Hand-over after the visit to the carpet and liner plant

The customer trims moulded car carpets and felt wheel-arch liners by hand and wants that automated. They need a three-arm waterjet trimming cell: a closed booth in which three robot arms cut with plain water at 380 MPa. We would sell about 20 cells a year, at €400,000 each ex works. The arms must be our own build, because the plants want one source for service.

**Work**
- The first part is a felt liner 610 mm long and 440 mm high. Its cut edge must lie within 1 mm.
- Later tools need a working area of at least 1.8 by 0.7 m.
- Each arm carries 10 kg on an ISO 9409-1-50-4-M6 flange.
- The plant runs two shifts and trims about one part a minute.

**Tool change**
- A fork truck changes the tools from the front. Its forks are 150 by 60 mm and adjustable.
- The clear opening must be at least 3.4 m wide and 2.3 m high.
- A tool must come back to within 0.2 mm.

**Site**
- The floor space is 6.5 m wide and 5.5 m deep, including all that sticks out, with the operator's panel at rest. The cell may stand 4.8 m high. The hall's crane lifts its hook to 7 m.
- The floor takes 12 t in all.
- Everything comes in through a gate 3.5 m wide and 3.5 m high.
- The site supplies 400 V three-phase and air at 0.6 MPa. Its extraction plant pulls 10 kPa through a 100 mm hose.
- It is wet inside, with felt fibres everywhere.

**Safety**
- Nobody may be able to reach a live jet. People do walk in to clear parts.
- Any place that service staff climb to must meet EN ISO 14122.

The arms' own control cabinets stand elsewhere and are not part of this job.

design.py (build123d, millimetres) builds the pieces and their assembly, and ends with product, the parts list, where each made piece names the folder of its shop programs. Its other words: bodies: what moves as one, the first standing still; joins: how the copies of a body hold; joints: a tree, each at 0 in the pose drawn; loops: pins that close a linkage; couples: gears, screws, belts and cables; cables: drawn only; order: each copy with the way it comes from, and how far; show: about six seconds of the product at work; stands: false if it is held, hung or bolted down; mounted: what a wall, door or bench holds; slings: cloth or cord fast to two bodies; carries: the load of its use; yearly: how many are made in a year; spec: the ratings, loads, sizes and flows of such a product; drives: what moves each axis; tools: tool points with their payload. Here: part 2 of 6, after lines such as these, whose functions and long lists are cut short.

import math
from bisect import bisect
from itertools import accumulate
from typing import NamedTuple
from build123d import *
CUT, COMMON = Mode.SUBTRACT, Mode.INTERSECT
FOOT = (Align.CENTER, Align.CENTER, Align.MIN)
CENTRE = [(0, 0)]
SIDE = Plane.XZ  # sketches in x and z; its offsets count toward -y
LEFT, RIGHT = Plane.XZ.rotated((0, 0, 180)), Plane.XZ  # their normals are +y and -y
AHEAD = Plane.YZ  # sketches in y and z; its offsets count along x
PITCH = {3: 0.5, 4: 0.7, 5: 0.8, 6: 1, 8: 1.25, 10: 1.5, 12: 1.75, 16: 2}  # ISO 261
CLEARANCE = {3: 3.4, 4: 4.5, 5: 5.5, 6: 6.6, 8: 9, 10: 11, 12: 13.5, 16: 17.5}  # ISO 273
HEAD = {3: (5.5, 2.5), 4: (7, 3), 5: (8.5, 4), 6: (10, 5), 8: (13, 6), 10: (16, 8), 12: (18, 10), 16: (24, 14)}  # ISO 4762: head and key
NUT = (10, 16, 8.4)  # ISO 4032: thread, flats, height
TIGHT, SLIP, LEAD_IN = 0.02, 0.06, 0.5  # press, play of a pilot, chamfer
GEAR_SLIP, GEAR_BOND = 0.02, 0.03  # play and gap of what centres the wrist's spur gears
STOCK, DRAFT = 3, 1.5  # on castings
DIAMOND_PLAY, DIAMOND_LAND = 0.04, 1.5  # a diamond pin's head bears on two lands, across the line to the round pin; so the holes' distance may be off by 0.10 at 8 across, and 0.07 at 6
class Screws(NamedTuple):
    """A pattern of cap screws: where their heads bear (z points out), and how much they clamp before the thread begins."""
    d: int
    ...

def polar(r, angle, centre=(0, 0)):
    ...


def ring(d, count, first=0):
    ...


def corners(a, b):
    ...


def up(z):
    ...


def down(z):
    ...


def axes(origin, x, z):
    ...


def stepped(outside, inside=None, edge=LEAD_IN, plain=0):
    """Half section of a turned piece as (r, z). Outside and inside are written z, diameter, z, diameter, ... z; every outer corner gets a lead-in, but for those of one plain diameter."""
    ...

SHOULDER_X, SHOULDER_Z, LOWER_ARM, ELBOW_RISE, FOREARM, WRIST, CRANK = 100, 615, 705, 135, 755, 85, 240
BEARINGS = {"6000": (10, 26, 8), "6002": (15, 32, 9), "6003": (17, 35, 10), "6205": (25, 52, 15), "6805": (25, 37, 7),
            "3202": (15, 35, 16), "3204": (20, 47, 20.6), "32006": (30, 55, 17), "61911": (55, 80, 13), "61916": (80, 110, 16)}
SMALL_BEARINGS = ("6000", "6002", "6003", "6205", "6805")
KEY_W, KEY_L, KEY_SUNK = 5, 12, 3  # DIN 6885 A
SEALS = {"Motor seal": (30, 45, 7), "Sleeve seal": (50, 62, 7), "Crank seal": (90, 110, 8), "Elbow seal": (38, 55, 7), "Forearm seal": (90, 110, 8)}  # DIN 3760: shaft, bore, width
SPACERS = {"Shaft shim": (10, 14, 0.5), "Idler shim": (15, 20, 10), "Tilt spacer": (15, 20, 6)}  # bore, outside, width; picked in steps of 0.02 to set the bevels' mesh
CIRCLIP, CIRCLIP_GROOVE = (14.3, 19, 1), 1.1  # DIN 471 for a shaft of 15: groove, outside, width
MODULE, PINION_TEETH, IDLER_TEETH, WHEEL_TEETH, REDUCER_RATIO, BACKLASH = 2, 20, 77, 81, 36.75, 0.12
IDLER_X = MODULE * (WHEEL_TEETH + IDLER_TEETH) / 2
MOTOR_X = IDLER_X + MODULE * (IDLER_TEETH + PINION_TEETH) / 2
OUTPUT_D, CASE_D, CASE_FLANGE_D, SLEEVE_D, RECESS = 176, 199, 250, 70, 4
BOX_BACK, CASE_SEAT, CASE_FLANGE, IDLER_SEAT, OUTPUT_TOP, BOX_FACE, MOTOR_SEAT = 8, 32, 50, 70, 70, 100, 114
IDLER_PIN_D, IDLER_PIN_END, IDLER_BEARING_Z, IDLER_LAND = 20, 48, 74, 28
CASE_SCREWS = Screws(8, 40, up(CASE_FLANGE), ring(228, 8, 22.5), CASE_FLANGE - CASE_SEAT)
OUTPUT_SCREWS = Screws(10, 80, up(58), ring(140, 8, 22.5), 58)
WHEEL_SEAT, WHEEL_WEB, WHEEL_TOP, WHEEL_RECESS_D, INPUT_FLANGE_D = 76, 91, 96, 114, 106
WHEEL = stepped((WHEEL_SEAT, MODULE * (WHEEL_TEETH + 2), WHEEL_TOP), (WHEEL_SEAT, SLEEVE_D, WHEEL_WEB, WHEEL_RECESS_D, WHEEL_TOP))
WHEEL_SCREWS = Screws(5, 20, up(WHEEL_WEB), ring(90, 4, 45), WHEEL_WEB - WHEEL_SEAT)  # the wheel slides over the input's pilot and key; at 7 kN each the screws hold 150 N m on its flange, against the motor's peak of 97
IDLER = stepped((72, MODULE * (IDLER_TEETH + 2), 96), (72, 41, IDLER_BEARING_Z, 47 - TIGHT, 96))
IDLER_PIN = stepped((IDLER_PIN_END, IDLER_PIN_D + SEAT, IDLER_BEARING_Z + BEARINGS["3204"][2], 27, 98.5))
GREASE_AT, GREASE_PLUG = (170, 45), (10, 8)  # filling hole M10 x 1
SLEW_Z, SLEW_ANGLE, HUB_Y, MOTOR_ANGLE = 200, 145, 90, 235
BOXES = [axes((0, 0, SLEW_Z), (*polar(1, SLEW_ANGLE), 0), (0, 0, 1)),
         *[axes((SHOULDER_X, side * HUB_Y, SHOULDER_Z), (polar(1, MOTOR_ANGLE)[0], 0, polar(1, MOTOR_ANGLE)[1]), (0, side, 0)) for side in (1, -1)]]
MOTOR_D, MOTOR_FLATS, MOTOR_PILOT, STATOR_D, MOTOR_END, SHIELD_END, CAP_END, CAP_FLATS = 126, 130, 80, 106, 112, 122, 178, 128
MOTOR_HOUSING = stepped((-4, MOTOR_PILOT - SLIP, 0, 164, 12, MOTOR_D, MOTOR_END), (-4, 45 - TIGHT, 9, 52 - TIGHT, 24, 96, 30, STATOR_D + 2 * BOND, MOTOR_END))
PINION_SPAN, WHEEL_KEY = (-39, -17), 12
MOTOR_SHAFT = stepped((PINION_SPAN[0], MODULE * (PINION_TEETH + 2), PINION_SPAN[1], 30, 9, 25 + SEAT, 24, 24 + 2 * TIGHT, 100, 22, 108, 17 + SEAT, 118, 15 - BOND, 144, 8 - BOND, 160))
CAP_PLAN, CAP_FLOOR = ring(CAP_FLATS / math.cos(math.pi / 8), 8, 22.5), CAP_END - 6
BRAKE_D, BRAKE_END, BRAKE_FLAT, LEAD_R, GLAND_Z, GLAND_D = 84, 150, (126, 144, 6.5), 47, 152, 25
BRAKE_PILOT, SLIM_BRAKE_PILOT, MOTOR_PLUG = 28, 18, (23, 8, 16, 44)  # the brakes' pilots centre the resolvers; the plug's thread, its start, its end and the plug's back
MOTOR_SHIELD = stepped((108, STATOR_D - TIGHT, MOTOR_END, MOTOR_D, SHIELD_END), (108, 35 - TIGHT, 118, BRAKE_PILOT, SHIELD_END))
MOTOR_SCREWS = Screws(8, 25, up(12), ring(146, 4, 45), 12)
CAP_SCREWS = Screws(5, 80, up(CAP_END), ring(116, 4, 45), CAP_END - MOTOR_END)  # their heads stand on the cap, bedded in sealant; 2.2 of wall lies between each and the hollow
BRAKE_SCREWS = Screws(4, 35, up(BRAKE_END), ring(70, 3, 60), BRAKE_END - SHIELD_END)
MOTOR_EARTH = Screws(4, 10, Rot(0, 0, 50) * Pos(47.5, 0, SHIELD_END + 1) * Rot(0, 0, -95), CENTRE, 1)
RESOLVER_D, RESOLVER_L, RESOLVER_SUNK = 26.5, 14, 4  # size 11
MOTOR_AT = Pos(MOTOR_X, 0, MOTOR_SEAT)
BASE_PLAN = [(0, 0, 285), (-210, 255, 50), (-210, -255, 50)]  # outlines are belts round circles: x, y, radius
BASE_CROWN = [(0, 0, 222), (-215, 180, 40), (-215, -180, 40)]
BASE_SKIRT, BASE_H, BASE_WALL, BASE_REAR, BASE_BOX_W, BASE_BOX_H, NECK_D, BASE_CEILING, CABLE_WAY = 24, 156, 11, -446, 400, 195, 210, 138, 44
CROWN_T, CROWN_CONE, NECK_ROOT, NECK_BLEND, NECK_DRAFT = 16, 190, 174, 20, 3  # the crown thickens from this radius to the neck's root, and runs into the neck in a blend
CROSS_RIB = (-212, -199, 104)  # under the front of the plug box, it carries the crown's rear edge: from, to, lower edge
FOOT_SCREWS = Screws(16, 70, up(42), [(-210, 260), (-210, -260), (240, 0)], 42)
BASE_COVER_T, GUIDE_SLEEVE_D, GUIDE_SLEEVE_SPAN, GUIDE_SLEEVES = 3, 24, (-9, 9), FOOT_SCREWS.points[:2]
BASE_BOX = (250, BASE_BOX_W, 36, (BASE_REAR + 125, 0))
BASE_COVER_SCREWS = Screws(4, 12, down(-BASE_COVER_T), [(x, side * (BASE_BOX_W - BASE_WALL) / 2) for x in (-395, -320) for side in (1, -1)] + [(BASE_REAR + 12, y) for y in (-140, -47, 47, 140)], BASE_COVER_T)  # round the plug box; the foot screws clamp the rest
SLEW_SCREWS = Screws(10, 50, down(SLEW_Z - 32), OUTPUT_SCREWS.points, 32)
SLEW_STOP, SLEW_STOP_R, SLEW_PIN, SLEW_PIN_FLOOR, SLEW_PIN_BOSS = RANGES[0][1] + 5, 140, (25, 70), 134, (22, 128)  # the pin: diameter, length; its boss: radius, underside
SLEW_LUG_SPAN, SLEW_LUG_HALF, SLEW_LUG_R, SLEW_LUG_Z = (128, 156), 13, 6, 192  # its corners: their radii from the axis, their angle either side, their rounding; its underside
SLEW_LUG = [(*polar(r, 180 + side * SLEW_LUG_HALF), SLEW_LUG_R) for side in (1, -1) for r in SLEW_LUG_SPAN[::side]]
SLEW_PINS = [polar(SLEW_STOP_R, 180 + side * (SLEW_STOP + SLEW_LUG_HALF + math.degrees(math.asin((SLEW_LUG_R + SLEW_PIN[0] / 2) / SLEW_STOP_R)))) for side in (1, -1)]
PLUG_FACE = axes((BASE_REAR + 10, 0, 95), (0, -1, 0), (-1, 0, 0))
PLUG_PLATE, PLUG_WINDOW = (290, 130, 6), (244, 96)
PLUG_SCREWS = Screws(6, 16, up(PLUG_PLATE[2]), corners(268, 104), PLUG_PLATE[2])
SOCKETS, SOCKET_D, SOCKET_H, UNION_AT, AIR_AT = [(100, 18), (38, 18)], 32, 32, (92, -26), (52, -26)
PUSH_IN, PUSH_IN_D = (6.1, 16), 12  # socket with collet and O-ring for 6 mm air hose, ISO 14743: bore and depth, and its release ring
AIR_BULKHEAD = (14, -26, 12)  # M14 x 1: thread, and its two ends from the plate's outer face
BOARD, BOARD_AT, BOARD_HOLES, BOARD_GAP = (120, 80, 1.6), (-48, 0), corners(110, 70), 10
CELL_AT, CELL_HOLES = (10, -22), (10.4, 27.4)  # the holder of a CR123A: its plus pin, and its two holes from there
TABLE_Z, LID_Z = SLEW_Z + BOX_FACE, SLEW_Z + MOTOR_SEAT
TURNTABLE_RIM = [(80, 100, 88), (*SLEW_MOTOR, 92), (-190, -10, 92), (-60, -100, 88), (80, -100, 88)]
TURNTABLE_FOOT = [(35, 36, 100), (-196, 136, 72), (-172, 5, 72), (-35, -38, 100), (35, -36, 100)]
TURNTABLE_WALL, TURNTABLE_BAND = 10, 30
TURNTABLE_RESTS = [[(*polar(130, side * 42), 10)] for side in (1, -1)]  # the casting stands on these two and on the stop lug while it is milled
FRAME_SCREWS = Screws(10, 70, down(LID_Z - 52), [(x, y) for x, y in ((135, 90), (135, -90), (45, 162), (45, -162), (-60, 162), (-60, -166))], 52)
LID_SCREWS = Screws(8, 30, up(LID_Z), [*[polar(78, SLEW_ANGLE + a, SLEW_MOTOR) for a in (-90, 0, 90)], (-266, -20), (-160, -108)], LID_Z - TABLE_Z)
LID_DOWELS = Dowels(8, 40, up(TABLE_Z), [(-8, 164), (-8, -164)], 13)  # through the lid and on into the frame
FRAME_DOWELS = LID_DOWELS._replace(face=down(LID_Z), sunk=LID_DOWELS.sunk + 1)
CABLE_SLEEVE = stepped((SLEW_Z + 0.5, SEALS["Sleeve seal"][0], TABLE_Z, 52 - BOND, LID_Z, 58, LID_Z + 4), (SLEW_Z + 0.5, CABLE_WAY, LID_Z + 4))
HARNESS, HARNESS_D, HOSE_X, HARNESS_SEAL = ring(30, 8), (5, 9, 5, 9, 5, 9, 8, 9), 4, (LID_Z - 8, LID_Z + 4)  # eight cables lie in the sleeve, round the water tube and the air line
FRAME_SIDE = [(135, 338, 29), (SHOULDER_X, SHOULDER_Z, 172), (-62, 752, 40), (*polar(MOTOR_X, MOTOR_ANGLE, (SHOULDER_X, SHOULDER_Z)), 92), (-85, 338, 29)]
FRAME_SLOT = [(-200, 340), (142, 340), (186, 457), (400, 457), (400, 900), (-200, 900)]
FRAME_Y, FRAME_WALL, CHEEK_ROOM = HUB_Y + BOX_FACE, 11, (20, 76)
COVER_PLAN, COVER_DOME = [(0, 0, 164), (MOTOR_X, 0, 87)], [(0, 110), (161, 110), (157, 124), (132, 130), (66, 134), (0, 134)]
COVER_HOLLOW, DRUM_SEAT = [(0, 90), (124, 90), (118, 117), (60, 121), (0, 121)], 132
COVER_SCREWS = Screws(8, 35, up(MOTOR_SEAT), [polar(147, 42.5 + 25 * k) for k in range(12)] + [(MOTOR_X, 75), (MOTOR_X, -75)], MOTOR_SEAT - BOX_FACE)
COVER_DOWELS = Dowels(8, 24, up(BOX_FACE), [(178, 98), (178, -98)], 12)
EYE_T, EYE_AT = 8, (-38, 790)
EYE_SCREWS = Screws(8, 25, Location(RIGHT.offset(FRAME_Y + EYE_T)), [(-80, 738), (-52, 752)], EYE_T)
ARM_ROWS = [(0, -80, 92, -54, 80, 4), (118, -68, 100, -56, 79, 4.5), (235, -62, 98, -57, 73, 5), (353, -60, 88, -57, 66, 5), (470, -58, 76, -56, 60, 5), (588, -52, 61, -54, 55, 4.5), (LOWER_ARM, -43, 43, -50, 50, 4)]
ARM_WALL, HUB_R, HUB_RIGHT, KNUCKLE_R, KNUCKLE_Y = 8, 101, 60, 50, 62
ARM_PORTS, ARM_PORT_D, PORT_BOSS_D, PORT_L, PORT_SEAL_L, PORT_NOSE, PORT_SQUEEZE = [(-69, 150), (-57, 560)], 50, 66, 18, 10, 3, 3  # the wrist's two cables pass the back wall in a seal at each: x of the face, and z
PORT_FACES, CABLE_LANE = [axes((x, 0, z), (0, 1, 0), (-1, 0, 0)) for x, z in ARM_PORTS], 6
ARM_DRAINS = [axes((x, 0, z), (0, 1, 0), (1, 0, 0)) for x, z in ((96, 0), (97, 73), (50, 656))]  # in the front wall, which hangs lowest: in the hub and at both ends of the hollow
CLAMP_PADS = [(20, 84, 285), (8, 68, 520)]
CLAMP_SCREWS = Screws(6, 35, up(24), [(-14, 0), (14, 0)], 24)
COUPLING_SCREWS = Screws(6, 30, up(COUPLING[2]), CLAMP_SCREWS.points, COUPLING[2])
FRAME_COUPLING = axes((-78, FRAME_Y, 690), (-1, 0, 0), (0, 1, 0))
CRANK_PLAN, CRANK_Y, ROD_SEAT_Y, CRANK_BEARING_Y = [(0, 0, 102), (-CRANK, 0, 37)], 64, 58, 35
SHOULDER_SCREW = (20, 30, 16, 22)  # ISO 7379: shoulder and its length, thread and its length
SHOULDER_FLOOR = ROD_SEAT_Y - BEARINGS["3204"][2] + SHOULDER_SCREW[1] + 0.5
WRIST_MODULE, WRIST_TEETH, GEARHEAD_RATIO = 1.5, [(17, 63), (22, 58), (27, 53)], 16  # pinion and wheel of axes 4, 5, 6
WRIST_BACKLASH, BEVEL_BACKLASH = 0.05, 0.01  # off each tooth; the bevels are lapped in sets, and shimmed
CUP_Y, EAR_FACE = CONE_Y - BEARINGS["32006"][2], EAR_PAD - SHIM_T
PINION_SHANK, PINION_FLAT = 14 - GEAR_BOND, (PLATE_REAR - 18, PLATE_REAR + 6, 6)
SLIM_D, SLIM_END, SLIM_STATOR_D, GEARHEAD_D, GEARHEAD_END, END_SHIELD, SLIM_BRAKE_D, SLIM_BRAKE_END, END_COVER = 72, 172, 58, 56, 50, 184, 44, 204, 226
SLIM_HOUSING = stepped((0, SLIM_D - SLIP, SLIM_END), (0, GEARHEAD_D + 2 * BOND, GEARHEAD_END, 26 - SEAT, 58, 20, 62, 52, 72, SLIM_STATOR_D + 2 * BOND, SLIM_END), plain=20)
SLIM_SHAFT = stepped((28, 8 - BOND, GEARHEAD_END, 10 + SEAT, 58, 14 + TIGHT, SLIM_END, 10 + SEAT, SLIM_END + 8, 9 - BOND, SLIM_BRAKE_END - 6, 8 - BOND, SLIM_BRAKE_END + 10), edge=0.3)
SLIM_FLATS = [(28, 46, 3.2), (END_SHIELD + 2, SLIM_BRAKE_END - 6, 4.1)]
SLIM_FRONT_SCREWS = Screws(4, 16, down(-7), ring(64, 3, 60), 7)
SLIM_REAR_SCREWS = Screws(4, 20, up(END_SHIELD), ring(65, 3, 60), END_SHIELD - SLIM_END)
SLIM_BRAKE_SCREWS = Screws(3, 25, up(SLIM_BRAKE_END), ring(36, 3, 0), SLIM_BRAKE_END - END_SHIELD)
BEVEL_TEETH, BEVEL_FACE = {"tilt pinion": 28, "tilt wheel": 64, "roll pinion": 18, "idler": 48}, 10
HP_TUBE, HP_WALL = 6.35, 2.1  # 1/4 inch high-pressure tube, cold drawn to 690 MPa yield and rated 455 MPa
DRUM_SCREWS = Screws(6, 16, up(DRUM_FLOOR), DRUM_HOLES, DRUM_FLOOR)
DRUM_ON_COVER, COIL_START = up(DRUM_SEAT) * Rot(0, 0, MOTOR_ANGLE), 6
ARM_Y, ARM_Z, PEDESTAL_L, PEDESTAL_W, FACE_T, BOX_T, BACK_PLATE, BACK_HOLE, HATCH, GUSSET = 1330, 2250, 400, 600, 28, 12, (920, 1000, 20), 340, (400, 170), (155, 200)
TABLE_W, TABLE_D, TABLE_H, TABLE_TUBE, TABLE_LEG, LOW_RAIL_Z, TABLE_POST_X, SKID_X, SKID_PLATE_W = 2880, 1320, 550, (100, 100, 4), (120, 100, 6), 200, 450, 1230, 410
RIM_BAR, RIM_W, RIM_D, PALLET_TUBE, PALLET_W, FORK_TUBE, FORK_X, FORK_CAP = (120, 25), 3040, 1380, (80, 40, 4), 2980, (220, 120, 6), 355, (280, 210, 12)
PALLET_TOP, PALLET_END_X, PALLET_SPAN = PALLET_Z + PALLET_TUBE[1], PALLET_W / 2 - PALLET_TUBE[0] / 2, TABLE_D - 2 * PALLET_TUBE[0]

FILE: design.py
# Four ramps bring the pallet within 4 of its place, and the locators' noses catch it within 10. Their lands are too short to wedge, their necks allow 7 degrees of tilt, and the left bush is slotted for the pitch.
LOCATOR_D, LOCATOR_PLAY, LOCATOR_H, LOCATOR_LAND, LOCATOR_NECK, LOCATOR_NOSE, LOCATOR_SHANK = 30, 0.08, 36, (12, 14), 27, 10, (16, 22)
PALLET_BUSH, BUSH_SLOT = (42, 25), 4  # outside and length as DIN 179
LOCATOR_R, SHANK_R = (LOCATOR_D - LOCATOR_PLAY) / 2, LOCATOR_SHANK[0] / 2 + TIGHT
LOCATOR = [(0, -LOCATOR_SHANK[1]), (SHANK_R - 1, -LOCATOR_SHANK[1]), (SHANK_R, 1 - LOCATOR_SHANK[1]), (SHANK_R, 0), (LOCATOR_NECK / 2, 0), (LOCATOR_NECK / 2, LOCATOR_LAND[0] - 3),
           *[(LOCATOR_R, z) for z in LOCATOR_LAND], (LOCATOR_NOSE / 2, LOCATOR_H), (0, LOCATOR_H)]
LOCATOR_BUSH, SLOTTED_BUSH = (stepped((0, PALLET_BUSH[0] + 2 * TIGHT, PALLET_BUSH[1]), (0, bore, PALLET_BUSH[1])) for bore in (LOCATOR_D, 0))
RAMP, RAMP_T, RAMP_GAP = [(0, 0), (26, 0), (46, 60), (46, 90), (26, 90), (0, 40)], 12, 4  # outward from the pallet, and up
FIXTURE, FIXTURE_FLOOR, FIXTURE_WALL, NEST_T, SEAL_H, SUCTION_D, SUCTION_L = (2060, 860, 400), 6, 4, 10, 10, 100, 130
NEST_Z = PALLET_TOP + FIXTURE_FLOOR + FIXTURE[2]
# 10 kPa of suction press the nest plate and the floor together with 17.6 kN; on two ribs between them the plate sinks by 0.01.
RIB_Y, RIB_T, RIB_PITCH, RIB_BAYS, RIB_TAB, TAB_PLAY = 135, 6, 380, 5, 40, 0.4  # their tabs pass through the floor, and are welded from below
RIB_WINDOW_D, RIB_DRAIN_D = 140, 40  # in each bay, for the air and the water
RIB_TABS = [RIB_PITCH * (k - RIB_BAYS / 2) for k in range(RIB_BAYS + 1)]
FOOT_LEDGE, FOOT_RIM = 20, 50
FOOT_SPANS = [(FORK_TUBE[0] / 2 - FORK_X, FORK_X - FORK_TUBE[0] / 2), (FORK_X + FORK_TUBE[0] / 2, FIXTURE[0] / 2 + FOOT_LEDGE)]  # between the pockets, and beyond one
DRAINS, DRAIN_D, SUCTION_AT = [(200 * i, 200 * j - 100) for i in range(-4, 5) for j in range(-1, 3)], 5.5, (140, 200)  # the drains also hold a carpet that lies on the seal
DATUMS, DATUM_D = [(-700, 0), (700, -200), (100, 200)], 10.2  # each arm is mastered with its bare nozzle tube standing in one
SIDE_BRACKET, FRONT_BRACKET, BRACKET_H, BRACKET_TOP, CAP_T, SIDE_BRACKET_Y, FRONT_BRACKET_X = (220, 100, 4), (100, 100, 4), 160, 982, 8, (-370, 0, 370), 365
SWING_CLAMP_SCREWS, CLAMP_REACH, CLAMP_PORT = Screws(6, 16, up(8), [(-36, 0), (36, 0)], 8), 75, (0, -36, 28)
CLAMP_INSET = (FRONT_BRACKET[0] - SIDE_BRACKET[0]) / 2  # every clamp stands as near to the nest as the front ones
LINER = [(-305, 0), (-300, 130), (-262, 262), (-165, 372), (-40, 428), (90, 420), (150, 412), (205, 440), (270, 428), (302, 362), (262, 270), (222, 170), (205, 0)]
LINER_AT, LINER_R, LINER_T, LINER_CENTRE = (670, 215), 700, 6, (0, 640)
# The liner is sucked against a hollow nest behind it, which stays 25 inside the cut: 10 kPa on its holes is 250 N, against 12 N from the jet
NEST_R, NEST_BACK_R, NEST_ANGLE, NEST_H = LINER_R - LINER_T, 600, 14, 330
NEST_HOLES, NEST_HOLE_D = [(4.5 * (i - 2.5), 40 + 50 * j) for i in range(6) for j in range(6)], 30  # angle and height
NEST_PORTS, NEST_PORT_D = [polar((NEST_R + NEST_BACK_R) / 2, 270 + a, (LINER_AT[0], LINER_AT[1] + LINER_CENTRE[1])) for a in (-8, 0, 8)], 70
AIR_COUPLING_Z, AIR_COUPLING_D, AIR_COUPLING_L = (950, 850), 16, 40  # two on each front bracket
LOCK_SCREWS, LOCK_PIVOT = Screws(8, 16, up(8), corners(58, 190), 8), (255, 100)
LOCK_AXIS = Pos(0, *LOCK_PIVOT) * Location(AHEAD)
LOCKS_AT = {side: axes((side * TABLE_W / 2, ARM_Y + (TABLE_TUBE[0] - TABLE_D) / 2 * side, TABLE_H / 2), (0, side, 0), (side, 0, 0)) for side in (1, -1)}
LOCK_ENDS, LOCK_H, PORT_H = (-62, 62), 112, 8  # a port in each end of the cylinder: 0.6 MPa shut the lock with 1.9 kN, and open it with 1.7
LOCK_VALVE, LEVER_L = (70, 60, 50), 56  # it hangs under the table's rim, at the front left corner
LOCK_VALVE_AT = Pos((LOCK_VALVE[0] - RIM_W) / 2, ARM_Y + (RIM_BAR[0] - RIM_D) / 2) * down(TABLE_H)
LOCK_VALVE_SCREWS = Screws(6, 60, up(LOCK_VALVE[2]), [(-24, 18), (24, 18)], LOCK_VALVE[2])
VALVE_PORTS, VALVE_INLET = Location(RIGHT.offset(LOCK_VALVE[1] / 2)), (0, 26)
VALVE_OUTLETS = {side: [(side * 24, z) for z in (36, 16)] for side in (1, -1)}  # to each lock: shut, open
SUPPLY_D, HOSE_COUPLING_AT, HOSE_COUPLING = 16, (1773, ARM_Y + TABLE_D / 2 + 60, 435), (50, 110)  # the table's air hose, and the quick coupling in it

# on the roof
PUMP, PUMP_AT, CHILLER, CHILLER_AT, PAD = (1960, 900, 1010), (670, 1150), (570, 780, 1000), [(-1735, 1090), (-1735, 2500)], (80, 80, 20)
PUMP_SCREWS = Screws(12, 25, up(10), corners(PUMP[0] - 160, PUMP[1] + 60), 10)
CHILLER_SCREWS = Screws(12, 25, up(10), corners(CHILLER[0] - 100, CHILLER[1] + 60), 10)

# ---------------------------------------------------------------- features, each added to or cut from the part being built
def disc(d, z0, z1, on=Plane.XY, at=CENTRE, mode=Mode.ADD):
    with Locations(on), Locations(*[(x, y, min(z0, z1)) for x, y in at]):
        Cylinder(d / 2, abs(z1 - z0), align=FOOT, mode=mode)


def hole(d, z0, z1, on=Plane.XY, at=CENTRE):
    disc(d, z0, z1, on, at, CUT)


def block(x0, x1, y0, y1, z0, z1, on=Plane.XY, mode=Mode.ADD):
    with Locations(on), Locations((min(x0, x1), min(y0, y1), min(z0, z1))):
        Box(abs(x1 - x0), abs(y1 - y0), abs(z1 - z0), align=Align.MIN, mode=mode)


def turned(half, on=Plane.XY, mode=Mode.ADD):
    place = Location(on)
    with BuildSketch(Plane(place * Location(Plane.XZ))) as section:
        with BuildLine():
            Polyline(*half, close=True)
        make_face()
    revolve(section.sketch, Axis(Plane(place).origin, Plane(place).z_dir), mode=mode)


def seat(d, mouth, floor, on=Plane.XY):
    """A bore with its lead-in."""
    r, out = d / 2, math.copysign(LEAD_IN, mouth - floor)
    turned([(0, floor), (r, floor), (r, mouth - out), (r + LEAD_IN, mouth), (0, mouth)], on, CUT)


def belt(circles, grow=0):
    """The outline drawn tight round circles (x, y, radius)."""
    if len(circles) == 1:
        return Face(Wire.make_circle(circles[0][2] + grow, Plane((*circles[0][:2], 0))))
    if sum(a[0] * b[1] - a[1] * b[0] for a, b in zip(circles, circles[1:] + circles[:1])) < -1e-6:
        circles = circles[::-1]
    pairs = list(zip(circles, circles[1:] + circles[:1]))
    normals = [math.degrees(math.atan2(b[1] - a[1], b[0] - a[0]) - math.acos((a[2] - b[2]) / math.dist(a[:2], b[:2]))) for a, b in pairs]
    edges = []
    for (a, b), before, after in zip(pairs, normals[-1:] + normals, normals):
        turn = (after - before) % 360
        edges.append(Edge.make_three_point_arc(*[polar(a[2] + grow, before + turn * f, a) for f in (0, 0.5, 1)]))
        edges.append(Edge.make_line(polar(a[2] + grow, after, a), polar(b[2] + grow, after, b)))
    return Face(Wire(edges))


def rounded(a, b, r, centre=(0, 0)):
    return [(centre[0] + x, centre[1] + y, r) for x, y in corners(a - 2 * r, b - 2 * r)]


def polygon(points):
    return Face(Wire.make_polygon(points))


def slab(outline, z0, z1, on=Plane.XY, mode=Mode.ADD):
    plane = Plane(Location(on) * up(z0))
    extrude(Location(plane) * outline, z1 - z0, dir=plane.z_dir, mode=mode)


def mound(circles, z0, z1, on=Plane.XY, draft=DRAFT, edge=0, mode=Mode.ADD):
    """A boss or wall that leaves the sand: it narrows from z0 to z1, where its edge is rounded."""
    with BuildPart() as boss:
        extrude(belt(circles), abs(z1 - z0), dir=(0, 0, 1), taper=draft)
        if edge:
            fillet(boss.faces().sort_by(Axis.Z)[-1].edges(), edge)
        if z1 < z0:
            mirror(about=Plane.XY, mode=Mode.REPLACE)
    add(Location(on) * up(z0) * boss.part, mode=mode)


def flared(rows, on=Plane.XY, mode=Mode.ADD):
    """A loft through outlines (z, circles, grow)."""
    loft([Location(on) * up(z) * belt(circles, grow) for z, circles, grow in rows], ruled=True, mode=mode)


def clear(screws, sunk=0):
    hole(CLEARANCE[screws.d], 0, -screws.grip, screws.under, screws.points)
    if sunk:
        hole(counterbore(screws.d), 0, sunk, screws.under, screws.points)


def counterbore(d):
    return math.ceil(HEAD[d][0] + (1 if d < 8 else 2))


def tapped(screws, through=0):
    end = screws.grip + through if through else screws.length + math.ceil(2 * PITCH[screws.d])
    hole(screws.d, 0.5 - screws.grip, -end, screws.under, screws.points)
    if not through:
        hole(round(screws.d - PITCH[screws.d] + 0.01, 1), -end, -end - math.ceil(2 * PITCH[screws.d]), screws.under, screws.points)


def dowel_seats(dowels):
    """Reamed blind holes under the joint face."""
    hole(dowels.d, 0, -dowels.sunk, dowels.face, dowels.points)
    hole(dowels.d - 0.3, -dowels.sunk, -dowels.sunk - 0.8, dowels.face, dowels.points)


def groove(d, z0, z1):
    turned([(d / 2, z0), (d, z0), (d, z1), (d / 2, z1)], mode=CUT)


def flat(z0, z1, x, side=1):
    block(side * x, side * (x + 10), -15, 15, z0, z1, mode=CUT)


def d_bore(d, z0, z1, x):
    slab(belt([(0, 0, d / 2)]) & polygon([(-d, -d), (x + 0.03, -d), (x + 0.03, d), (-d, d)]), z0, z1, mode=CUT)


def key_outline():
    return belt([((KEY_L - KEY_W) / 2, 0, KEY_W / 2), ((KEY_W - KEY_L) / 2, 0, KEY_W / 2)])


def key_place(d, z):
    return axes((d / 2 - KEY_SUNK, 0, z), (0, 0, 1), (1, 0, 0))


def key_seat(d, z):
    slab(key_outline(), 0, KEY_W, key_place(d, z), CUT)


def keyway_top(d):
    return d / 2 + KEY_W - KEY_SUNK + 0.3


def keyway(d, z0, z1, width=KEY_W):
    block(0, keyway_top(d), -width / 2, width / 2, z0, z1, mode=CUT)


def half_tooth(module, teeth, r, backlash):
    """Half the angle of an involute tooth (20 degrees) at radius r."""
    involute, base = lambda a: math.tan(a) - a, module * teeth / 2 * math.cos(math.radians(20))
    return math.degrees((math.pi / 2 - backlash / module) / teeth + involute(math.radians(20)) - involute(math.acos(min(1, base / r))))


def spur_teeth(module, teeth, z0, z1, backlash=BACKLASH):
    """Cuts the gaps into a blank; a tooth stands on +x."""
    pitch, step, edges = module * teeth / 2, 360 / teeth, []
    root, tip = pitch - 1.25 * module, pitch + module + 0.2
    start = max(root, pitch * math.cos(math.radians(20)))
    flank = [(r, half_tooth(module, teeth, r, backlash)) for r in (start, (2 * start + tip) / 3, tip)]
    for k in range(teeth):
        a, b = ([polar(r, step * k + side * t) for r, t in flank] for side in (-1, 1))
        feet = [polar(root, step * k + t) for t in (-flank[0][1], flank[0][1], step - flank[0][1])]
        edges += [Edge.make_three_point_arc(*a), Edge.make_line(a[2], b[2]), Edge.make_three_point_arc(*b[::-1]), Edge.make_line(feet[1], feet[2])]
        if start > root:
            edges += [Edge.make_line(feet[0], a[0]), Edge.make_line(b[0], feet[1])]
    slab(Face(Wire.make_circle(tip + 1), [Wire(edges)]), z0, z1, mode=CUT)


def bevel(teeth, mate, back, hub, phase=0):
    """A straight bevel gear with its apex at the origin, its back toward +z."""
    cone, reach = math.atan2(teeth, mate), WRIST_MODULE / 2 * math.hypot(teeth, mate)
    toe, virtual = 1 - BEVEL_FACE / reach, teeth / math.cos(cone)
    at = lambda h, f=1: (f * (reach * math.sin(cone) + h * math.cos(cone)), f * (reach * math.cos(cone) - h * math.sin(cone)))
    root, heel = -1.25 * WRIST_MODULE, at(-1.25 * WRIST_MODULE - 1)
    turned([(0, at(root, toe)[1]), at(root, toe), at(root), heel, (min(hub / 2, heel[0]), min(heel[1] + 4, back - 0.3)), (min(hub / 2, heel[0]), back), (0, back)])
    radii = [(h, WRIST_MODULE * virtual / 2 + h) for h in (root - 0.5, -0.5 * WRIST_MODULE, 0.2 * WRIST_MODULE, 0.9 * WRIST_MODULE)]
    flank = [(h, r * math.radians(half_tooth(WRIST_MODULE, virtual, r, BEVEL_BACKLASH))) for h, r in radii]
    ends = [Wire.make_polygon([(at(h, f)[0], f * w, at(h, f)[1]) for h, w in flank + [(h, -w) for h, w in flank[::-1]]]) for f in (toe + 0.004, 0.996)]
    tooth = Solid.make_loft(ends, ruled=True)
    add([Rot(0, 0, (k + phase) * 360 / teeth) * tooth for k in range(teeth)])


def section(z, x0, x1, y0, y1, n, wall):
    """A full, rounded outline across a link; both halves lean in from the parting at y = 0."""
    x, half, edges = (x0 + x1) / 2, (x1 - x0) / 2 - wall, []
    for high in (y1 - wall, y0 + wall):
        lean, turns = math.tan(math.radians(2)) * abs(high), [k * math.pi / 400 for k in range(401)]
        rise = [abs(math.sin(t)) ** (2 / n) if 0 < k < 400 else 0 for k, t in enumerate(turns)]
        fine = [Vector(x + (half - lean * r) * math.copysign(abs(math.cos(t)) ** (2 / n), math.cos(t)), high * r, z) for t, r in zip(turns, rise)]
        run = [0, *accumulate((b - a).length for a, b in zip(fine, fine[1:]))]
        spots = [(bisect(run, s := run[-1] * k / 12) - 1, s) for k in range(1, 12)]
        points = [fine[0], *(fine[i] + (fine[i + 1] - fine[i]) * ((s - run[i]) / (run[i + 1] - run[i])) for i, s in spots), fine[-1]]
        ways = [Vector(-lean, way * high, 0).normalized() * (run[-1] / 12) for way in (1, -1)]
        edges.append(Edge.make_spline(points, ways, parameters=list(range(13)), scale=False))
    return Wire(edges)


def link(rows, wall=0):
    return Solid.make_loft([section(*row, wall) for row in rows])


def lathe_piece(half):
    with BuildPart() as piece:
        turned(half)
    return piece.part


def sleeve(bore, outside, z0, z1, edge=0):
    return lathe_piece(stepped((z0, outside, z1), (z0, bore, z1), edge))


def plate(outline, t, holes=()):
    """A flat piece; holes are (diameter, points)."""
    with BuildPart() as piece:
        slab(outline, 0, t)
        for d, points in holes:
            hole(d, 0, t, at=points)
    return piece.part


def coil(*runs):
    """One tube, wound in runs of radius, pitch and turns; all but the last have whole turns."""
    starts = accumulate((pitch * turns for _, pitch, turns in runs), initial=0)
    with BuildPart() as piece:
        with BuildLine() as path:
            for (radius, pitch, turns), z in zip(runs, starts):
                Helix(pitch, pitch * turns, radius, center=(0, 0, z))
        with BuildSketch(Plane(path.line @ 0, z_dir=path.line % 0)):
            Circle(HP_TUBE / 2)
            Circle(HP_TUBE / 2 - HP_WALL, mode=CUT)
        sweep(is_frenet=True)
    return piece.part


# ---------------------------------------------------------------- standard parts
def make_screw(d, length):
    with BuildPart() as screw:
        turned([(0, -length), (0.4 * d, -length), (d / 2, 0.1 * d - length), (d / 2, 0), (HEAD[d][0] / 2, 0), (HEAD[d][0] / 2, 0.9 * d), (HEAD[d][0] / 2 - 0.1 * d, d), (0, d)])
        slab(polygon(ring(HEAD[d][1] / math.cos(math.pi / 6), 6)), 0.45 * d, d, mode=CUT)
    return screw.part


def race(name):
    d, outside, _ = BEARINGS[name]
    return d + (0.32 if name in SMALL_BEARINGS else 0.4) * (outside - d)


def make_inner_ring(name):
    (bore, outside, w), d = BEARINGS[name], race(name)
    if name in SMALL_BEARINGS:
        return sleeve(bore, d, 0, w, 0.3)
    return lathe_piece(stepped((0, d, w / 3, d + (outside - bore) / 5, 2 * w / 3, d, w), (0, bore, w), 0.3))


def make_outer_ring(name):
    (bore, outside, w), d = BEARINGS[name], race(name) + 0.06
    if name in SMALL_BEARINGS:
        return sleeve(d, outside, 0, w, 0.3)
    return lathe_piece(stepped((0, outside, w), (0, d, w / 3 - 0.03, d + (outside - bore) / 5, 2 * w / 3 + 0.03, d, w), 0.3))


def make_nut():
    d, flats, height = NUT
    return plate(polygon(ring(flats / math.cos(math.pi / 6), 6)), height, [(d, CENTRE)])


def make_key():
    return plate(key_outline(), KEY_W)


def make_lip_seal(name):
    bore, outside, width = SEALS[name]
    r, big = bore / 2, outside / 2
    return lathe_piece([(big, 0), (big, width), (r + 1, width), (r, 1.5), (r + 2, 1.5), (r + 3, width - 2), (big - 2, width - 2), (big - 2, 0)])


def make_earth_lug(screws):
    return plate(belt([(0, 0, screws.d), (3 * screws.d, 0, screws.d / 2)]), screws.grip, [(CLEARANCE[screws.d], CENTRE)])


def make_spacer_ring(name):
    bore, outside, width = SPACERS[name]
    return sleeve(bore + 0.1, outside, 0, width)


def make_circlip():
    bore, outside, width = CIRCLIP
    with BuildPart() as circlip:
        add(sleeve(bore, outside, 0, width))
        block(0, outside, -1, 1, 0, width, mode=CUT)
    return circlip.part


def make_dowel(d, length):
    return lathe_piece(stepped((0, d, length), edge=d / 10))


def make_diamond_pin(dowels):
    """Its shank is round; the head's lands face along y."""
    d, length, _, _, shank = dowels
    head, land = d - DIAMOND_PLAY, DIAMOND_LAND / 2
    tip = math.sqrt(head ** 2 / 4 - land ** 2)
    flank = lambda y: (land + (tip - abs(y)) * math.tan(math.radians(30)), y)
    with BuildPart() as pin:
        turned(stepped((0, d, shank, head, length), edge=d / 10))
        for turn in (0, 180):
            slab(polygon([flank(-d / 2), (d, -d / 2), (d, d / 2), flank(d / 2), flank(0)]), shank, length, Rot(0, 0, turn), CUT)
    return pin.part


def make_motor_socket(plug=MOTOR_PLUG, gland=GLAND_D):
    d, start, end, _ = plug
    with BuildPart() as socket:
        slab(polygon(ring(gland + 6, 6)), 0, start - 3)
        turned(stepped((-6, gland, 1)))
        turned(stepped((1, d, end)))
        hole(d - 5, start, end)
        block(-1, 1, d / 2 - 4, d / 2 - 2, start, end - 1)  # the key that the plug goes over
    return socket.part


def make_motor_plug(plug=MOTOR_PLUG):
    d, start, end, back = plug
    return lathe_piece(stepped((start, d + 4, end + 8, d + 1, back), (start, d, end, 0, back)))


# ---------------------------------------------------------------- gearbox of axes 1 to 3
def make_reducer_case():
    with BuildPart() as case:
        turned(stepped((12, CASE_D - SLIP, CASE_SEAT, CASE_FLANGE_D, CASE_FLANGE, CASE_D - SLIP, 66), (12, OUTPUT_D + 0.04, 66)))
        clear(CASE_SCREWS)
    return case.part


def make_reducer_output():
    with BuildPart() as output:
        turned(stepped((0, OUTPUT_D - SLIP, OUTPUT_TOP), (0, 0, 40, SLEEVE_D + 10.1, 52.1, SLEEVE_D + 0.1, OUTPUT_TOP)))
        clear(OUTPUT_SCREWS, sunk=12)
    return output.part


def make_slew_reducer_output():
    with BuildPart() as output:
        turned(stepped((0, OUTPUT_D - SLIP, OUTPUT_TOP), (0, SEALS["Sleeve seal"][1], 10, 52, 40, SLEEVE_D + 10.1, 52.1, SLEEVE_D + 0.1, OUTPUT_TOP)))
        tapped(SLEW_SCREWS.on(up(-SLEW_Z)))
    return output.part


def make_reducer_input():
    with BuildPart() as sleeve_:
        turned(stepped((40.1, SLEEVE_D + 10, 52, SLEEVE_D, OUTPUT_TOP + 1, INPUT_FLANGE_D, WHEEL_SEAT, SLEEVE_D - GEAR_SLIP, WHEEL_TOP), (40.1, 56, WHEEL_TOP)))
        block(SLEEVE_D / 2 - 2, keyway_top(SLEEVE_D) - 0.3, -WHEEL_KEY / 2, WHEEL_KEY / 2, WHEEL_SEAT, WHEEL_WEB)  # its key
        tapped(WHEEL_SCREWS, through=WHEEL_SEAT - OUTPUT_TOP)
    return sleeve_.part


def make_centre_wheel():
    with BuildPart() as wheel:
        turned(WHEEL)
        spur_teeth(MODULE, WHEEL_TEETH, WHEEL_SEAT, WHEEL_TOP)
        keyway(SLEEVE_D, WHEEL_SEAT, WHEEL_TOP, WHEEL_KEY)
        clear(WHEEL_SCREWS)
    return wheel.part


def make_idler():
    with BuildPart() as idler:
        turned(IDLER)
        spur_teeth(MODULE, IDLER_TEETH, 72, 96)
    return idler.part


def make_idler_pin():
    return lathe_piece(IDLER_PIN)

def gearbox_seats(box):
    """What is machined for a reducer and its idler."""
    hole(CASE_FLANGE_D + 4, CASE_SEAT, CASE_SEAT + 2 * STOCK, box)
    seat(CASE_D, CASE_SEAT, BOX_BACK - 1, box)
    tapped(CASE_SCREWS.on(box), through=CASE_SEAT - BOX_BACK + 1)
    pin = box * Pos(IDLER_X, 0)
    hole(52, IDLER_SEAT, IDLER_BEARING_Z + 2 * STOCK, pin)
    disc(IDLER_LAND, IDLER_SEAT, IDLER_BEARING_Z, pin)
    seat(IDLER_PIN_D - TIGHT, IDLER_BEARING_Z, IDLER_PIN_END - 3, pin)


def gearbox_bosses(box):
    """The metal for them, which the room inside leaves standing."""
    mound([(0, 0, 126)], BOX_BACK, CASE_SEAT + STOCK, box, 3, mode=CUT)
    mound([(IDLER_X, 0, 25)], BOX_BACK, IDLER_BEARING_Z + STOCK, box, 3, mode=CUT)


def motor_seat(box):
    seat(MOTOR_PILOT, MOTOR_SEAT, BOX_FACE - 1, box * Pos(MOTOR_X, 0))
    tapped(MOTOR_SCREWS.on(box * MOTOR_AT), through=MOTOR_SEAT - BOX_FACE + 1)
    hole(GREASE_PLUG[0], BOX_FACE, MOTOR_SEAT + 2 * STOCK, box, [GREASE_AT])


def make_grease_plug():
    with BuildPart() as plug:
        turned(stepped((-GREASE_PLUG[1], GREASE_PLUG[0], 0)))
        slab(polygon(ring(5.8, 6)), -4, 0, mode=CUT)
    return plug.part


# ---------------------------------------------------------------- motors
def make_motor_housing():
    with BuildPart() as housing:
        turned(MOTOR_HOUSING)
        slab(polygon(corners(MOTOR_FLATS, MOTOR_FLATS)), -5, MOTOR_END, mode=COMMON)
        clear(MOTOR_SCREWS)
        tapped(CAP_SCREWS)
    return housing.part


def make_motor_shaft():
    with BuildPart() as shaft:
        turned(MOTOR_SHAFT)
        spur_teeth(MODULE, PINION_TEETH, *PINION_SPAN)
        flat(*BRAKE_FLAT)
    return shaft.part


def make_motor_shield():
    with BuildPart() as shield:
        turned(MOTOR_SHIELD)
        clear(CAP_SCREWS)
        tapped(BRAKE_SCREWS, through=15)
        tapped(MOTOR_EARTH, through=15)
        hole(9, 108, SHIELD_END, at=[(LEAD_R, 0)])  # for the stator's leads
    return shield.part


def make_motor_cap():
    with BuildPart() as cap:
        slab(polygon(CAP_PLAN), SHIELD_END, CAP_END)
        seat(STATOR_D, SHIELD_END, CAP_FLOOR)
        clear(CAP_SCREWS)
        hole(GLAND_D, 40, CAP_FLATS / 2, AHEAD, [(0, GLAND_Z)])
    return cap.part


def stator(outside, bore, z0, z1, heads):
    """The stack, with a winding head at each end."""
    return lathe_piece(stepped((z0 - heads, outside - 12, z0, outside, z1, outside - 12, z1 + heads), (z0 - heads, bore + 4, z0, bore, z1, bore + 4, z1 + heads)))


def brake(d, z0, z1, screws, hub, pilot):
    with BuildPart() as body:
        turned(stepped((z0 - 3, pilot - SLIP / 2, z0, d, z1), (z0 - 3, pilot - 6, z0 + 1.5, hub + 0.8, z1 - 6, 18, z1 - RESOLVER_SUNK, RESOLVER_D - TIGHT, z1)))
        clear(screws)
    return body.part


def brake_disc(d, bore, z0, z1, x):
    with BuildPart() as hub:
        disc(d, z0, z1 - 0.3)
        d_bore(bore, z0, z1, x)
    return hub.part


def make_stator():
    return stator(STATOR_D, 63, 30, 92, 5)


def make_rotor():
    return sleeve(24, 62, 28, 94, LEAD_IN)


def make_brake():
    return brake(BRAKE_D, SHIELD_END, BRAKE_END, BRAKE_SCREWS, 60, BRAKE_PILOT)


def make_brake_disc():
    return brake_disc(60, 15, *BRAKE_FLAT)


def make_resolver_stator():
    return sleeve(16.4, RESOLVER_D, 0, RESOLVER_L, 0.3)


def make_resolver_rotor():
    return sleeve(8, 16, 0, RESOLVER_L, 0.3)


def make_wrist_motor_housing():
    with BuildPart() as housing:
        turned(SLIM_HOUSING)
        tapped(SLIM_FRONT_SCREWS)
        tapped(SLIM_REAR_SCREWS)
    return housing.part


def make_wrist_motor_shaft():
    with BuildPart() as shaft:
        turned(SLIM_SHAFT)
        for span in SLIM_FLATS:
            flat(*span)
    return shaft.part


def make_wrist_stator():
    return stator(SLIM_STATOR_D, 33, 72, 140, 8)


def make_wrist_rotor():
    return sleeve(14, 32, 72, 140, LEAD_IN)


def make_wrist_brake():
    return brake(SLIM_BRAKE_D, END_SHIELD, SLIM_BRAKE_END, SLIM_BRAKE_SCREWS, 29, SLIM_BRAKE_PILOT)


def make_wrist_brake_disc():
    return brake_disc(29, 9, *SLIM_FLATS[1])


def make_gearhead_case():
    return lathe_piece(stepped((-4, 40 - GEAR_SLIP, 0, GEARHEAD_D, GEARHEAD_END), (-4, 30.1, 26, 18.1, GEARHEAD_END)))


def make_gearhead_output():
    with BuildPart() as hub:
        disc(30, -6, 25.9)
        d_bore(14, -6, 19, PINION_FLAT[2])
    return hub.part


def make_gearhead_sun():
    with BuildPart() as sun:
        disc(18, 26.1, SLIM_FLATS[0][1])
        d_bore(8, 27, SLIM_FLATS[0][1], SLIM_FLATS[0][2])
    return sun.part


# ---------------------------------------------------------------- base
def foot_scoop(x, y, r):
    return [(x, y, r), (x + 60 * (x > 0), y * 1.25, r)]


def base_neck():
    r, top = NECK_D / 2, SLEW_Z + RECESS + STOCK
    with BuildSketch(SIDE) as half:
        Polygon((0, BASE_H), (CROWN_CONE, BASE_H), (r, NECK_ROOT), (r - (top - NECK_ROOT) * math.tan(math.radians(NECK_DRAFT)), top), (0, top), align=None)
        fillet(half.vertices().sort_by_distance((r, NECK_ROOT))[0], NECK_BLEND)
    revolve(half.sketch, Axis.Z)


def base_casting():
    with BuildPart() as base:
        flared([(-STOCK, BASE_PLAN, 1), (BASE_SKIRT, BASE_PLAN, 0), (BASE_H, BASE_CROWN, 0)])
        fillet(base.faces().sort_by(Axis.Z)[-1].edges(), 22)
        mound(rounded(*BASE_BOX), -STOCK, BASE_BOX_H, edge=20)
        base_neck()
        for x, y in FOOT_SCREWS.points:
            mound(foot_scoop(x, y, 36), 200, FOOT_SCREWS.grip + STOCK, draft=4, mode=CUT)
    return base.part


def base_room():
    with BuildPart() as room:
        flared([(-STOCK, BASE_PLAN, -BASE_WALL), (BASE_SKIRT, BASE_PLAN, -BASE_WALL - 1), (BASE_H - CROWN_T, BASE_CROWN, -BASE_WALL + 4)])
        fillet(room.faces().sort_by(Axis.Z)[-1].edges(), 14)
        mound(rounded(217, BASE_BOX_W - 2 * BASE_WALL, 26, (BASE_REAR + 130.5, 0)), -STOCK, BASE_BOX_H - BASE_WALL, edge=10)
        turned([(0, BASE_CEILING - STOCK), (NECK_D / 2, BASE_CEILING - STOCK), (CROWN_CONE, BASE_H - CROWN_T), (0, BASE_H - CROWN_T)], mode=CUT)
        for spot in SLEW_PINS:
            mound([(*spot, SLEW_PIN_BOSS[0])], BASE_H - CROWN_T + 1, SLEW_PIN_BOSS[1], draft=4, mode=CUT)
        x0, x1, edge = CROSS_RIB
        mound(rounded(x1 - x0, 2 * BASE_PLAN[1][1], 5, ((x0 + x1) / 2, 0)), BASE_H - CROWN_T, edge, draft=2, mode=CUT)
        for x, y in FOOT_SCREWS.points:
            mound(foot_scoop(x, y, 48), 200, -STOCK - 1, draft=4, mode=CUT)
        slab(belt(rounded(*PLUG_WINDOW, 12)), -22, 0, PLUG_FACE)
        slab(belt(rounded(*PLUG_PLATE[:2], 11), 2), 0, 20, PLUG_FACE)
    return room.part


def make_base():
    with BuildPart() as base:
        add(base_casting())
        add(base_room(), mode=CUT)
        block(-500, 400, -400, 400, -10, 0, mode=CUT)
        hole(NECK_D + 10, SLEW_Z + RECESS, SLEW_Z + 20)
        seat(OUTPUT_D, SLEW_Z + RECESS, SLEW_Z)
        hole(NECK_D, BASE_CEILING - 10, BASE_CEILING)
        hole(CABLE_WAY, BASE_CEILING, SLEW_Z)
        clear(SLEW_SCREWS, sunk=32)
        hole(SLEW_PIN[0], SLEW_PIN_FLOOR, SLEW_Z, at=SLEW_PINS)
        tapped(DRUM_SCREWS.on(down(BASE_CEILING)))
        hole(34, 0, STOCK + 1, FOOT_SCREWS.under, FOOT_SCREWS.points)
        clear(FOOT_SCREWS)
        for spot in GUIDE_SLEEVES:
            seat(GUIDE_SLEEVE_D, 0, GUIDE_SLEEVE_SPAN[1] + 1, Pos(*spot))
        tapped(PLUG_SCREWS.on(PLUG_FACE), through=22)
        tapped(BASE_COVER_SCREWS)
    return base.part


def make_base_cover():
    with BuildPart() as cover:
        for plan in (BASE_PLAN, rounded(*BASE_BOX)):
            slab(belt(plan), -BASE_COVER_T, 0)
        hole(GUIDE_SLEEVE_D + 1, -BASE_COVER_T, 0, at=FOOT_SCREWS.points)
        clear(BASE_COVER_SCREWS)
    return cover.part


def make_guide_sleeve():
    low, high = GUIDE_SLEEVE_SPAN
    return lathe_piece(stepped((low, GUIDE_SLEEVE_D + TIGHT, -BASE_COVER_T, GUIDE_SLEEVE_D - SLIP, high), (low, CLEARANCE[FOOT_SCREWS.d], high), 1))


def make_plug_plate():
    spacers = [(BOARD_AT[0] + x, BOARD_AT[1] + y) for x, y in BOARD_HOLES]
    return plate(belt(rounded(*PLUG_PLATE[:2], 11)), PLUG_PLATE[2], [(CLEARANCE[6], PLUG_SCREWS.points), (SOCKET_D, SOCKETS), (16, [UNION_AT]), (AIR_BULKHEAD[0], [AIR_AT]), (3, spacers)])


def make_socket():
    """Angled, so that the plug goes on from the room's side, clear of the roof beams."""
    mouth = up(SOCKET_H) * Location(LEFT)
    with BuildPart() as socket:
        turned(stepped((-14, SOCKET_D, 0, 38, 5, SOCKET_D + 2, SOCKET_H + 18), (-14, 26, -4, 0, SOCKET_H + 18)))
        disc(SOCKET_D, 0, 44, mouth)
        seat(26, 44, 20, mouth)
        block(-1.5, 1.5, 10, 14, 20, 42, mouth)  # the key that the plug goes over
    return socket.part


def make_union():
    """The tube runs unbroken through the shank; cone, gland and weep hole lie outside the base."""
    with BuildPart() as union:
        disc(16, -16, 0)
        slab(polygon(ring(25, 6)), 0, 12)
        slab(polygon(ring(17, 6)), 12, 30)
        hole(HP_TUBE + 0.3, -16, 30)
    return union.part


def make_air_bulkhead():
    (d, low, high), (bore, depth) = AIR_BULKHEAD, PUSH_IN
    with BuildPart() as fitting:
        turned(stepped((low, PUSH_IN_D, low + 4, d, 0, PUSH_IN_D, high)))
        slab(polygon(ring(19.6, 6)), 0, high - 4)
        turned(stepped((low, bore, low + depth, 4, high - depth, bore, high), edge=0), mode=CUT)
    return fitting.part


def make_board_spacer():
    with BuildPart() as spacer:
        slab(polygon(ring(6.3, 6)), 0, BOARD_GAP)
        disc(3, -5, 0)
        hole(3, 3, BOARD_GAP)
    return spacer.part


def make_measuring_board():
    return plate(polygon(corners(*BOARD[:2])), BOARD[2], [(3.2, BOARD_HOLES + [(CELL_AT[0] + x, CELL_AT[1]) for x in CELL_HOLES])])


# ---------------------------------------------------------------- turntable and frame
def turntable_casting():
    with BuildPart() as tub:
        flared([(SLEW_Z + BOX_BACK, TURNTABLE_FOOT, 0), (TABLE_Z - TURNTABLE_BAND, TURNTABLE_RIM, -1), (TABLE_Z + STOCK, TURNTABLE_RIM, 0)])
        fillet(tub.faces().sort_by(Axis.Z)[0].edges(), 12)
        for plan in (SLEW_LUG, *TURNTABLE_RESTS):
            mound(plan, SLEW_Z + BOX_BACK, SLEW_LUG_Z, edge=2)
    return tub.part


def turntable_room():
    with BuildPart() as room:
        flared([(SLEW_Z + BOX_BACK + 12, TURNTABLE_FOOT, -2), (TABLE_Z - TURNTABLE_BAND + 3, TURNTABLE_RIM, -TURNTABLE_WALL - 2), (TABLE_Z + STOCK, TURNTABLE_RIM, -TURNTABLE_WALL - 1)])
        gearbox_bosses(BOXES[0])
        for x, y in [(x, -y) for x, y in FRAME_SCREWS.points] + LID_SCREWS.points:
            mound([(x, y, 20), (x * 1.15, y * 1.15, 20)], SLEW_Z, TABLE_Z + 2 * STOCK, draft=2, mode=CUT)
        for x, y in LID_DOWELS.points:
            mound([(x, y, 13), (x, y * 1.15, 13)], SLEW_Z, TABLE_Z + 2 * STOCK, draft=2, mode=CUT)
        mound([(0, 0, CASE_D / 2 - STOCK)], SLEW_Z + CASE_SEAT + STOCK + 1, SLEW_Z + BOX_BACK, draft=2)
    return room.part


def make_turntable():
    with BuildPart() as tub:
        add(turntable_casting())
        add(turntable_room(), mode=CUT)
        block(-400, 300, -300, 300, TABLE_Z, TABLE_Z + 10, mode=CUT)
        gearbox_seats(BOXES[0])
        clear(FRAME_SCREWS, sunk=60)
        tapped(LID_SCREWS)
        dowel_seats(LID_DOWELS)
    return tub.part


def make_turntable_lid():
    with BuildPart() as lid:
        slab(belt(TURNTABLE_RIM), TABLE_Z, LID_Z)
        motor_seat(BOXES[0])
        seat(52, LID_Z, TABLE_Z)
        clear(FRAME_SCREWS)
        clear(LID_SCREWS)
        hole(LID_DOWELS.d, TABLE_Z, LID_Z, at=LID_DOWELS.points)
    return lid.part


def make_cable_sleeve():
    return lathe_piece(CABLE_SLEEVE)


def make_harness_seal():
    with BuildPart() as seal:
        disc(CABLE_WAY + 2, *HARNESS_SEAL)  # the sleeve squeezes it onto the cables
        for d, spot in [*zip(HARNESS_D, HARNESS), (HP_TUBE, (HOSE_X, 0)), (6, (-HOSE_X, 0))]:
            hole(d, *HARNESS_SEAL, at=[spot])
    return seal.part


def frame_casting():
    with BuildPart() as frame:
        for side in (1, -1):
            mound(FRAME_SIDE, 0, side * (FRAME_Y + STOCK), SIDE, 1.1, edge=9)
    return frame.part


def frame_room():
    with BuildPart() as room:
        slab(polygon(FRAME_SLOT), -HUB_Y - BOX_BACK, HUB_Y + BOX_BACK, SIDE)
        fillet([e for e in room.edges().filter_by_position(Axis.Z, 300, 400) if e.center().X > -190], 10)
        for box, side in zip(BOXES[1:], (-1, 1)):
            add(cheek_room(box, side))
    return room.part


def cheek_room(box, side):
    with BuildPart() as room:
        slab(belt(FRAME_SIDE, -FRAME_WALL), side * (HUB_Y + CHEEK_ROOM[0]), side * (HUB_Y + CHEEK_ROOM[1]), SIDE)
        block(-300, 300, -300, 300, 0, LID_Z + 30, mode=CUT)
        gearbox_bosses(box)
        disc(CASE_FLANGE_D + 10, CHEEK_ROOM[1], BOX_FACE + STOCK, box)
        slab(belt([(IDLER_X, 0, 83), (MOTOR_X, 0, 36)]), CHEEK_ROOM[1], BOX_FACE + STOCK, box)
        disc(CASE_D - 2 * STOCK, BOX_BACK - 1, CASE_SEAT + STOCK + 1, box)
    return room.part


def make_frame():
    with BuildPart() as frame:
        add(frame_casting())
        add(frame_room(), mode=CUT)
        block(-300, 300, -FRAME_Y, FRAME_Y, LID_Z, 900, mode=COMMON)
        for box in BOXES[1:]:
            gearbox_seats(box)
            tapped(COVER_SCREWS.on(box), through=BOX_FACE - CHEEK_ROOM[1] + 1)
            dowel_seats(COVER_DOWELS.on(box))
        tapped(FRAME_SCREWS)
        dowel_seats(FRAME_DOWELS)
        tapped(COUPLING_SCREWS.on(FRAME_COUPLING))
        tapped(EYE_SCREWS, through=BOX_FACE - CHEEK_ROOM[1] + 1)
        hole(62, LID_Z, LID_Z + 40)
    return frame.part


def cover_casting():
    with BuildPart() as cover:
        mound(COVER_PLAN, BOX_FACE - STOCK, MOTOR_SEAT + STOCK, draft=3, edge=4)
        turned(COVER_DOME)
    return cover.part


def cover_room():
    return lathe_piece(COVER_HOLLOW)


def make_gear_cover():
    with BuildPart() as cover:
        add(cover_casting())
        add(cover_room(), mode=CUT)
        block(-200, 400, -200, 200, BOX_FACE - 10, BOX_FACE, mode=CUT)
        hole(178, MOTOR_SEAT, MOTOR_SEAT + 2 * STOCK, at=[(MOTOR_X, 0)])
        motor_seat(Location())
        clear(COVER_SCREWS, sunk=20)
        hole(COVER_DOWELS.d, BOX_FACE, MOTOR_SEAT + STOCK, at=COVER_DOWELS.points)
    return cover.part


def make_drum_cover():
    with BuildPart() as cover:
        add(make_gear_cover())
        hole(240, DRUM_SEAT, DRUM_SEAT + 5)
        tapped(DRUM_SCREWS.on(DRUM_ON_COVER), through=14)
    return cover.part


def make_lifting_eye():
    return plate(belt([(*EYE_AT, 26), (*EYE_SCREWS.points[0], 13), (*EYE_SCREWS.points[1], 13)]), EYE_T, [(24, [EYE_AT]), (CLEARANCE[8], EYE_SCREWS.points)])


# ---------------------------------------------------------------- lower arm, crank and tie rod
def clamp_place(x, y, z):
    return axes((x, y, z), (-1, 0, 0), (0, 1, 0))


def lower_arm_casting():
    with BuildPart() as arm:
        add(link(ARM_ROWS))
        for reach in (HUB_RIGHT + STOCK, -HUB_Y - RECESS - STOCK):
            mound([(0, 0, HUB_R)], 0, reach, SIDE, edge=4)
        for side in (1, -1):
            mound([(0, LOWER_ARM, KNUCKLE_R)], 0, side * (KNUCKLE_Y + STOCK), SIDE, edge=5)
        for x, y, z in CLAMP_PADS:
            mound([(x - 14, z, 16), (x + 14, z, 16)], 24 - y, -y - STOCK, SIDE, 8)
        for face in PORT_FACES:
            turned([(0, -PORT_L), (PORT_BOSS_D / 2, -PORT_L), (PORT_BOSS_D / 2, STOCK - 1), (0, STOCK + 1)], face)
    return arm.part


def lower_arm_room():
    with BuildPart() as room:
        add(link(ARM_ROWS, ARM_WALL))
        block(-100, 100, -100, 100, 66, LOWER_ARM - 42, mode=COMMON)
        turned([(0, -HUB_RIGHT - STOCK), (50, -HUB_RIGHT - STOCK), (50, -30), (82, -30), (88, -24), (88, 54), (82, 60), (40, 60), (40, HUB_Y + RECESS + STOCK), (0, HUB_Y + RECESS + STOCK)], LEFT)
        for face in PORT_FACES:
            disc(ARM_PORT_D - 2 * STOCK, -PORT_L, 2 * STOCK, face)
        disc(47, -KNUCKLE_Y - STOCK, KNUCKLE_Y + STOCK, SIDE, [(0, LOWER_ARM)])
    return room.part


def make_lower_arm():
    with BuildPart() as arm:
        add(lower_arm_casting())
        add(lower_arm_room(), mode=CUT)
        hole(2 * HUB_R, HUB_Y + RECESS, HUB_Y + 20, LEFT)
        seat(OUTPUT_D, HUB_Y + RECESS, HUB_Y, LEFT)
        tapped(OUTPUT_SCREWS.on(Location(LEFT.offset(HUB_Y))), through=31)
        hole(2 * HUB_R, HUB_RIGHT, HUB_RIGHT + 10, RIGHT)
        seat(110 - TIGHT, HUB_RIGHT, CRANK_BEARING_Y, RIGHT)
        for side in (LEFT, RIGHT):
            knuckle = up(LOWER_ARM) * Location(side)
            hole(2 * KNUCKLE_R, KNUCKLE_Y, KNUCKLE_Y + 10, knuckle)
            seat(55 - TIGHT, KNUCKLE_Y, CUP_Y, knuckle)
        for pad in CLAMP_PADS:
            block(-40, 40, -25, 25, 0, 10, clamp_place(*pad), CUT)
            tapped(CLAMP_SCREWS.on(clamp_place(*pad)), through=32)
        for face in PORT_FACES:
            hole(PORT_BOSS_D + 2, 0, 2 * STOCK, face)
            seat(ARM_PORT_D, 0, -PORT_L, face)
        for face in ARM_DRAINS:
            hole(GREASE_PLUG[0], -GREASE_PLUG[1] - 2, 2 * STOCK, face)
    return arm.part


def make_port_seal():
    with BuildPart() as seal:
        r, flange = (ARM_PORT_D + PORT_SQUEEZE) / 2, PORT_BOSS_D / 2 - 2
        turned([(0, -PORT_SEAL_L), (ARM_PORT_D / 2 - 0.5, -PORT_SEAL_L), (r, PORT_NOSE - PORT_SEAL_L), (r, 0), (flange, 0), (flange, 3), (0, 3)])  # a tapered nose leads it in; the bore squeezes it onto the cables
        for d, x in zip(HARNESS_D[-2:], (CABLE_LANE, -CABLE_LANE)):
            hole(d, -PORT_SEAL_L, 3, at=[(x, 0)])
    return seal.part


def make_drain_plug():
    with BuildPart() as plug:
        add(make_grease_plug())
        hole(4, -GREASE_PLUG[1], 0)
    return plug.part


def rod_boss():
    mound([(-CRANK, 0, 15)], CRANK_Y, ROD_SEAT_Y - STOCK, RIGHT, 3)


def rod_seat():
    """For the shoulder screw that the tie rod turns on."""
    d, _, thread, _ = SHOULDER_SCREW
    hole(32, ROD_SEAT_Y - 10, ROD_SEAT_Y, RIGHT, [(-CRANK, 0)])
    hole(d, ROD_SEAT_Y, SHOULDER_FLOOR, RIGHT, [(-CRANK, 0)])
    hole(thread, ROD_SEAT_Y, 100, RIGHT, [(-CRANK, 0)])


def crank_casting():
    with BuildPart() as crank:
        mound(CRANK_PLAN, CRANK_Y, HUB_Y + RECESS + STOCK, RIGHT, 3)
        mound([(0, 0, 48)], CRANK_Y, CRANK_BEARING_Y - STOCK, RIGHT, 2)
        rod_boss()
        mound([(-128, 0, 42), (-190, 0, 26)], HUB_Y + RECESS + STOCK, CRANK_Y + 12, RIGHT, 8, 4, CUT)
        turned([(0, CRANK_BEARING_Y - STOCK), (26, CRANK_BEARING_Y - STOCK), (25, CRANK_Y), (40, HUB_Y + RECESS + STOCK), (0, HUB_Y + RECESS + STOCK)], RIGHT, CUT)
    return crank.part
